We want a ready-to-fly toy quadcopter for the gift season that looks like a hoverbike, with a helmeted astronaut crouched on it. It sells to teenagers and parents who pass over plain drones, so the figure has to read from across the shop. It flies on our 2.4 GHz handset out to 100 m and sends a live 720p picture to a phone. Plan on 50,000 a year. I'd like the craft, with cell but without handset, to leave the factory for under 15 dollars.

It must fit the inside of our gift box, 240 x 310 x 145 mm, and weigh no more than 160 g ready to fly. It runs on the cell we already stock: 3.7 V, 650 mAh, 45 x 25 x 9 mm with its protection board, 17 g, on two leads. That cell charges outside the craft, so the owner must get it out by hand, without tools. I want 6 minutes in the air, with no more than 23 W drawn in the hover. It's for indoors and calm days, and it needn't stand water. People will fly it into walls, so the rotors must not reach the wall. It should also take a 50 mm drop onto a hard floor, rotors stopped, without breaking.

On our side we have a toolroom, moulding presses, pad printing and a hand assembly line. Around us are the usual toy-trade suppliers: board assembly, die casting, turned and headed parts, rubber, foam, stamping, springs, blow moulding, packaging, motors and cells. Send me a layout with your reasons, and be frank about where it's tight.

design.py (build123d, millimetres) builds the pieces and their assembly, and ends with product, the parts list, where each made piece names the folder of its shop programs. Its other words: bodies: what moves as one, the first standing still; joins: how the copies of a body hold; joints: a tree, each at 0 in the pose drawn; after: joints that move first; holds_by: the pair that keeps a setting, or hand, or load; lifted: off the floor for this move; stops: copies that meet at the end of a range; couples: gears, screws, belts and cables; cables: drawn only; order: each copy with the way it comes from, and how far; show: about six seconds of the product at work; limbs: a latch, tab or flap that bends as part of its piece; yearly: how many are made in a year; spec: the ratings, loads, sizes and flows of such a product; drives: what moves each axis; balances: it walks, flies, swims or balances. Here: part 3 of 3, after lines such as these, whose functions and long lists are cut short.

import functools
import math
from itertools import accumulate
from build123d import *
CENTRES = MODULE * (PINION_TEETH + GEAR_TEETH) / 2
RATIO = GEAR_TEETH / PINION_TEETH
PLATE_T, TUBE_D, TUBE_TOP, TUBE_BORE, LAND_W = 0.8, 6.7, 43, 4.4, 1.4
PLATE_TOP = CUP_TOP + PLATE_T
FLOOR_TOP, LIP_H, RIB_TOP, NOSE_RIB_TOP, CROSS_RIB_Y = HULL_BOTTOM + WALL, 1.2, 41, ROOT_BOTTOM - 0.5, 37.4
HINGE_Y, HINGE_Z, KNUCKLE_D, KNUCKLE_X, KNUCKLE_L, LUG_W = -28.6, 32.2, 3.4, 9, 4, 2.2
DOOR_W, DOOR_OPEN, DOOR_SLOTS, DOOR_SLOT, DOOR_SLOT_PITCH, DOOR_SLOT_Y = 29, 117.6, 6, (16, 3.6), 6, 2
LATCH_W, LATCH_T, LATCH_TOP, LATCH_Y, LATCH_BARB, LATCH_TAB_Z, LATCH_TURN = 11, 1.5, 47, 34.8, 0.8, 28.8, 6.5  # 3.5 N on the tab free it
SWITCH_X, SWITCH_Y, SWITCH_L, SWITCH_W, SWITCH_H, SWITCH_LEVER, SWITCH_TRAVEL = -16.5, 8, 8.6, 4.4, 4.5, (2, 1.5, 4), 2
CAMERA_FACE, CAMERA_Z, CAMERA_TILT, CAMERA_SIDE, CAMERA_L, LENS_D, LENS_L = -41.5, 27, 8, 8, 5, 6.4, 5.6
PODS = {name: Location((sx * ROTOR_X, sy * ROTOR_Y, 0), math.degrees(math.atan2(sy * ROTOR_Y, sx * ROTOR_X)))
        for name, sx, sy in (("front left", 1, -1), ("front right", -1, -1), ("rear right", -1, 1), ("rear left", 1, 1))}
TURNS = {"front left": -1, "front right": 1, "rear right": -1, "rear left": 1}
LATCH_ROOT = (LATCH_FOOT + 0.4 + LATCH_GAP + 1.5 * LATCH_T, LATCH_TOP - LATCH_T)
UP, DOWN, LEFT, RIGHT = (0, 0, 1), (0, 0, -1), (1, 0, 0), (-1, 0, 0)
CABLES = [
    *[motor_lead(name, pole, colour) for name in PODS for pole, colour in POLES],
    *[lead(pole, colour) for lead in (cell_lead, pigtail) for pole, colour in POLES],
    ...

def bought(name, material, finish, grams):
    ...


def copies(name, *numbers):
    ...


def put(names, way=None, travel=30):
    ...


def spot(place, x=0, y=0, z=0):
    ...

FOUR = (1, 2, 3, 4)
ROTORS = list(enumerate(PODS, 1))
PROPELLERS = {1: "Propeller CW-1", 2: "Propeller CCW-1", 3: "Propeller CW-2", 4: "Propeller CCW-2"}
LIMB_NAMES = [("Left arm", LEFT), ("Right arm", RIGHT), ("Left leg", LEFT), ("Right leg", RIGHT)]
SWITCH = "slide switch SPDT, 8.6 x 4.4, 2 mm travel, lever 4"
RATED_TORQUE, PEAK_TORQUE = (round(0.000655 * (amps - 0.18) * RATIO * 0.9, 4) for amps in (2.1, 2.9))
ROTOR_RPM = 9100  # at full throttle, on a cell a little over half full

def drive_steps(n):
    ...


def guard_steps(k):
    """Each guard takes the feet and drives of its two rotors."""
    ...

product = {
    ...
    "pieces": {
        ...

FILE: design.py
        "Switch body": bought(SWITCH, "zinc steel", "zinc steel", 0.37), "Switch lever": bought(SWITCH, "pom", "black plastic", 0.04),
        "Cell": bought("lithium polymer pouch cell 902543, 3.7 V, 650 mAh, 25 C, 45 long with its protection board, with leads", "foil pouch, lithium polymer", "silver foil", 17),
        "Camera": bought("camera module 1280 x 720, 8 x 8, with 60 degree lens and flex", "plastic and glass", "black plastic", 0.8),
        "Video board": bought("Wi-Fi video circuit board 2.4 GHz, 720p, 3.7 V 0.3 A, with aerial lead", "FR4", "blue", 2.2),
        "Motor socket": bought("keyed wire-to-board socket, 2 poles, 1.5 pitch, 3 A", "PA6", "#e8e0c8 plastic", 0.07),
        "Motor plug": bought("keyed crimp plug, 2 poles, 1.5 pitch, 3 A", "PA6", "#e8e0c8 plastic", 0.05),
        "Signal socket": bought("keyed wire-to-board socket, 2 poles, 1.25 pitch, 1 A", "PA6", "#e8e0c8 plastic", 0.06),
        "Signal plug": bought("keyed crimp plug, 2 poles, 1.25 pitch, 1 A", "PA6", "#e8e0c8 plastic", 0.04),
        "Video socket": bought("keyed wire-to-board socket, 3 poles, 1.25 pitch, 1 A", "PA6", "#e8e0c8 plastic", 0.08),
        "Video plug": bought("keyed crimp plug, 3 poles, 1.25 pitch, 1 A", "PA6", "#e8e0c8 plastic", 0.06),
        "Cell socket": bought("polarised wire-to-wire socket on 22 AWG leads, 2 poles, 2.0 pitch, 9 A, 15 A peak", "PA6", "white plastic", 0.3),
        "Cell plug": bought("polarised wire-to-wire plug, 2 poles, 2.0 pitch, 9 A, 15 A peak", "PA6", "white plastic", 0.25),
    },
    "bodies": {
        "frame": ["Belly-1"],
        **{f"rotor {name}": [f"Rotor shaft-{n}", f"Spur gear-{n}", PROPELLERS[n], f"Propeller screw-{n}", *copies("Bearing inner", 2 * n - 1, 2 * n)] for n, name in ROTORS},
        **{f"armature {name}": [f"Motor shaft-{n}", f"Pinion-{n}"] for n, name in ROTORS},
        "door": ["Cell door-1", "Hinge pin-1", "Hinge pin-2"],
        "lever": ["Switch lever-1"],
    },
    "joins": [
        *[[f"{a}-{n}", f"{b}-{n}", how] for n in FOUR for a, b, how in (
            ("Motor can", "Motor carrier", "press"), ("Motor can", "Motor carrier", "snap"), ("Pinion", "Motor shaft", "press"), ("Spur gear", "Rotor shaft", "press"), ("Motor plug", "Motor socket", "press"))],
        *[[f"Bearing outer-{k}", f"Motor carrier-{n}", "press"] for n in FOUR for k in (2 * n - 1, 2 * n)],
        *[[f"Foot-{n}", f"Ring guard-{(n + 1) // 2}", how] for n in FOUR for how in ("snap", "glue")],
        *[[f"{a}-{n}", b, how] for n in (1, 2) for a, b, how in (("Handle", "Upper hull-1", "glue"), ("Hinge pin", "Cell door-1", "press"))],
        *[[f"Lamp-{n}", "Belly-1", "glue"] for n in FOUR],
        *[[f"{limb} outer-1", f"{limb} inner-1", "glue"] for limb, _ in LIMB_NAMES],
        ["Torso left-1", "Torso right-1", "glue"], ["Visor-1", "Torso right-1", "glue"], ["Switch body-1", "Belly-1", "glue"], ["Cell pad-1", "Belly-1", "glue"],
        ["Camera-1", "Camera holder-1", "glue"],
        *[[name, "Flight board-1", "solder"] for name in (*copies("Motor socket", *FOUR), *copies("Signal socket", 1, 2, 3), "Video socket-1")],
        # All plugs come off by hand: the friction of their contacts holds them, not a press fit
        *[[f"Signal plug-{n}", f"Signal socket-{n}", "press"] for n in (1, 2, 3)],
        ["Video plug-1", "Video socket-1", "press"], ["Cell plug-1", "Cell socket-1", "press"],
    ],
    "joints": [
        *[{"name": name, "type": "hinge", "on": "frame", "moves": f"rotor {name}", "at": spot(PODS[name], z=TUBE_TOP), "axis": [0, 0, TURNS[name]]} for name in PODS],
        *[{"name": f"motor {name}", "type": "hinge", "on": "frame", "moves": f"armature {name}", "at": spot(PODS[name], -CENTRES, 0, PLATE_TOP), "axis": [0, 0, TURNS[name]]} for name in PODS],
        # The latch's barb holds the door shut; open, it swings freely until it lies on the camera's holder.
        {"name": "door", "type": "hinge", "on": "frame", "moves": "door", "at": [0, HINGE_Y, HINGE_Z], "axis": [-1, 0, 0], "range": [0, DOOR_OPEN],
         "after": {"latch": LATCH_TURN}, "holds_by": ["Cell door-1", "Belly-1"], "lifted": True},
        {"name": "power", "type": "slide", "on": "frame", "moves": "lever", "at": [SWITCH_X, SWITCH_Y, FLOOR_TOP], "axis": [0, 1, 0], "range": [0, SWITCH_TRAVEL], "holds_by": ["Switch lever-1", "Switch body-1"]},
    ],
    "limbs": [{"name": "latch", "of": "Cell door-1", "box": [[-LATCH_W, LATCH_ROOT[0] - LATCH_T / 2 - 0.3, LATCH_TAB_Z - 1], [LATCH_W, LATCH_Y + 2, LATCH_ROOT[1] - 0.5]],
               "at": [0, LATCH_ROOT[0], LATCH_ROOT[1] - 0.5], "axis": [-1, 0, 0], "range": [0, LATCH_TURN]}],
    "stops": [{"joint": "door", "at": 0, "between": ["Cell door-1", "Belly-1"]}, {"joint": "door", "at": DOOR_OPEN, "between": ["Cell door-1", "Camera holder-1"]},
              *[{"joint": "power", "at": end, "between": ["Switch lever-1", "Switch body-1"]} for end in (0, SWITCH_TRAVEL)]],
    "couples": [{"follows": f"motor {name}", "drive": name, "ratio": -RATIO, "between": [f"Pinion-{n}", f"Spur gear-{n}"]} for n, name in ROTORS],
    "drives": [{"joint": name, "by": [f"Motor can-{n}", f"Motor shaft-{n}"], "rated": RATED_TORQUE, "peak": PEAK_TORQUE, "speed": ROTOR_RPM * 6, "brake": False} for n, name in ROTORS],
    "balances": True,  # it flies
    # Rails, all from the cell (3.7 V, 12 A peak, by its plug and a pigtail of two 22 AWG leads): VBAT, behind a 12 A fuse, for the motors;
    # VSW, 0.4 A, behind a 1 A fuse and Q5, which the slide switch turns on and off, for lamps, video and regulator;
    # 2.8 V, 0.1 A, from the regulator, for controller, six-axis sensor and radio, all on the flight board.
    # Each motor has a low-side MOSFET, a 15 milliohm shunt, a 3 A freewheel diode, a 3 A plug and two 26 AWG leads in its boom. There are no brakes or encoders.
    # The controller reads each shunt against the shunts' ground every millisecond and cuts the pulse width to hold that motor to 2.9 A, and after 10 s to 2.1 A, which
    # keeps the cell's plug under 9 A. A motor that stays at its limit on less than half duty for 0.3 s is blocked, and all four stop.
    # It also eases the throttle when the supply sags to 3.2 V, so that the video goes on.
    # The lamps (15 mA a pair) are switched by Q6 through two plugs. The video module (0.3 A) has a three-core lead.
    # With the slide switch off, resistors hold all four gates low; in flight the throttle or a lost signal stops the motors.
    "cables": CABLES,
    "order": [
        *[{"group": limb, "steps": [put(f"{limb} inner-1"), put(f"{limb} outer-1", way, 30)]} for limb, way in LIMB_NAMES],
        {"group": "rider", "steps": [
            put("Torso right-1"), put("Visor-1", LEFT, 25), put("Torso left-1", LEFT, 25), put("Waist screw-1", LEFT, 25),
            *[put(f"@{limb}", way, 30) for limb, way in LIMB_NAMES],
            put(copies("Limb screw", 1, 3), LEFT, 25), put(copies("Limb screw", 2, 4), RIGHT, 25)]},
        {"group": "top", "steps": [put("Upper hull-1"), put(copies("Handle", 1, 2), UP, 25), put("@rider", UP, 70), put(copies("Seat screw", 1, 2), DOWN, 45)]},
        *[step for n in FOUR for step in drive_steps(n)], guard_steps(1), guard_steps(2),
        {"group": "board", "steps": [put("Flight board-1"), put([*copies("Motor socket", *FOUR), *copies("Signal socket", 1, 2, 3), "Video socket-1"], UP, 10)]},
        {"group": "camera", "steps": [put("Camera holder-1"), put("Camera-1", spot(Rot(CAMERA_TILT, 0, 0), z=1), 15)]},
        {"group": "connector", "steps": [put("Cell socket-1"), put("Cell plug-1", RIGHT, 8)]},
        put("Belly-1"),
        put(["Switch body-1", "Switch lever-1"], UP, 25), put(copies("Lamp", *FOUR), UP, 25), put("@camera", DOWN, 15), put(copies("Holder screw", 1, 2), UP, 20),
        put("Video board-1", UP, 15), put("@board", UP, 15), put(copies("Board screw", 1, 2, 3, 4, 5, 6), UP, 15),
        # Each guard is screwed down as soon as it sits on its two posts, and stays there when the hull is opened.
        put("@guard 1", UP, 45), put(copies("Guard screw", 1, 2), UP, 15), put("@guard 2", UP, 45), put(copies("Guard screw", 3, 4), UP, 15),
        put([*copies("Motor plug", *FOUR), *copies("Signal plug", 1, 2, 3), "Video plug-1"], UP, 15),
        put("@top", UP, 50), put(copies("Hull screw", *FOUR), DOWN, 45),
        put("Cell pad-1", DOWN, 30), put("Cell-1", DOWN, 30), put("@connector", DOWN, 30),
        {"put": ["Cell door-1"], "path": [[0, -LATCH_BARB - 0.1, 0], [0, 0, -30]]}, put("Hinge pin-1", LEFT, 8), put("Hinge pin-2", RIGHT, 8),
        put(copies("Skid", 1, 2), DOWN, 40), put(copies("Skid screw", *FOUR), DOWN, 40),
        put(list(PROPELLERS.values()), UP, 20), put(copies("Propeller screw", *FOUR), UP, 15),
    ],
    "show": [
        {"move": {"power": SWITCH_TRAVEL}, "seconds": 0.5}, {"light": True, "seconds": 0.3},
        {"move": {name: 720 for name in PODS}, "seconds": 2, "steady": True},
        {"move": dict(zip(PODS, (1800, 1440, 1800, 1440))), "seconds": 1.6, "steady": True},
        {"move": dict(zip(PODS, (2520, 2160, 2880, 2520))), "seconds": 1.6, "steady": True},
    ],
    # Hovering draws 6 A, which the cell gives for about 6 minutes.
    "spec": {"size": [210, 280, 135], "grams": 120, "volts": 3.7, "watts": 23, "run_hours": 0.1},
}
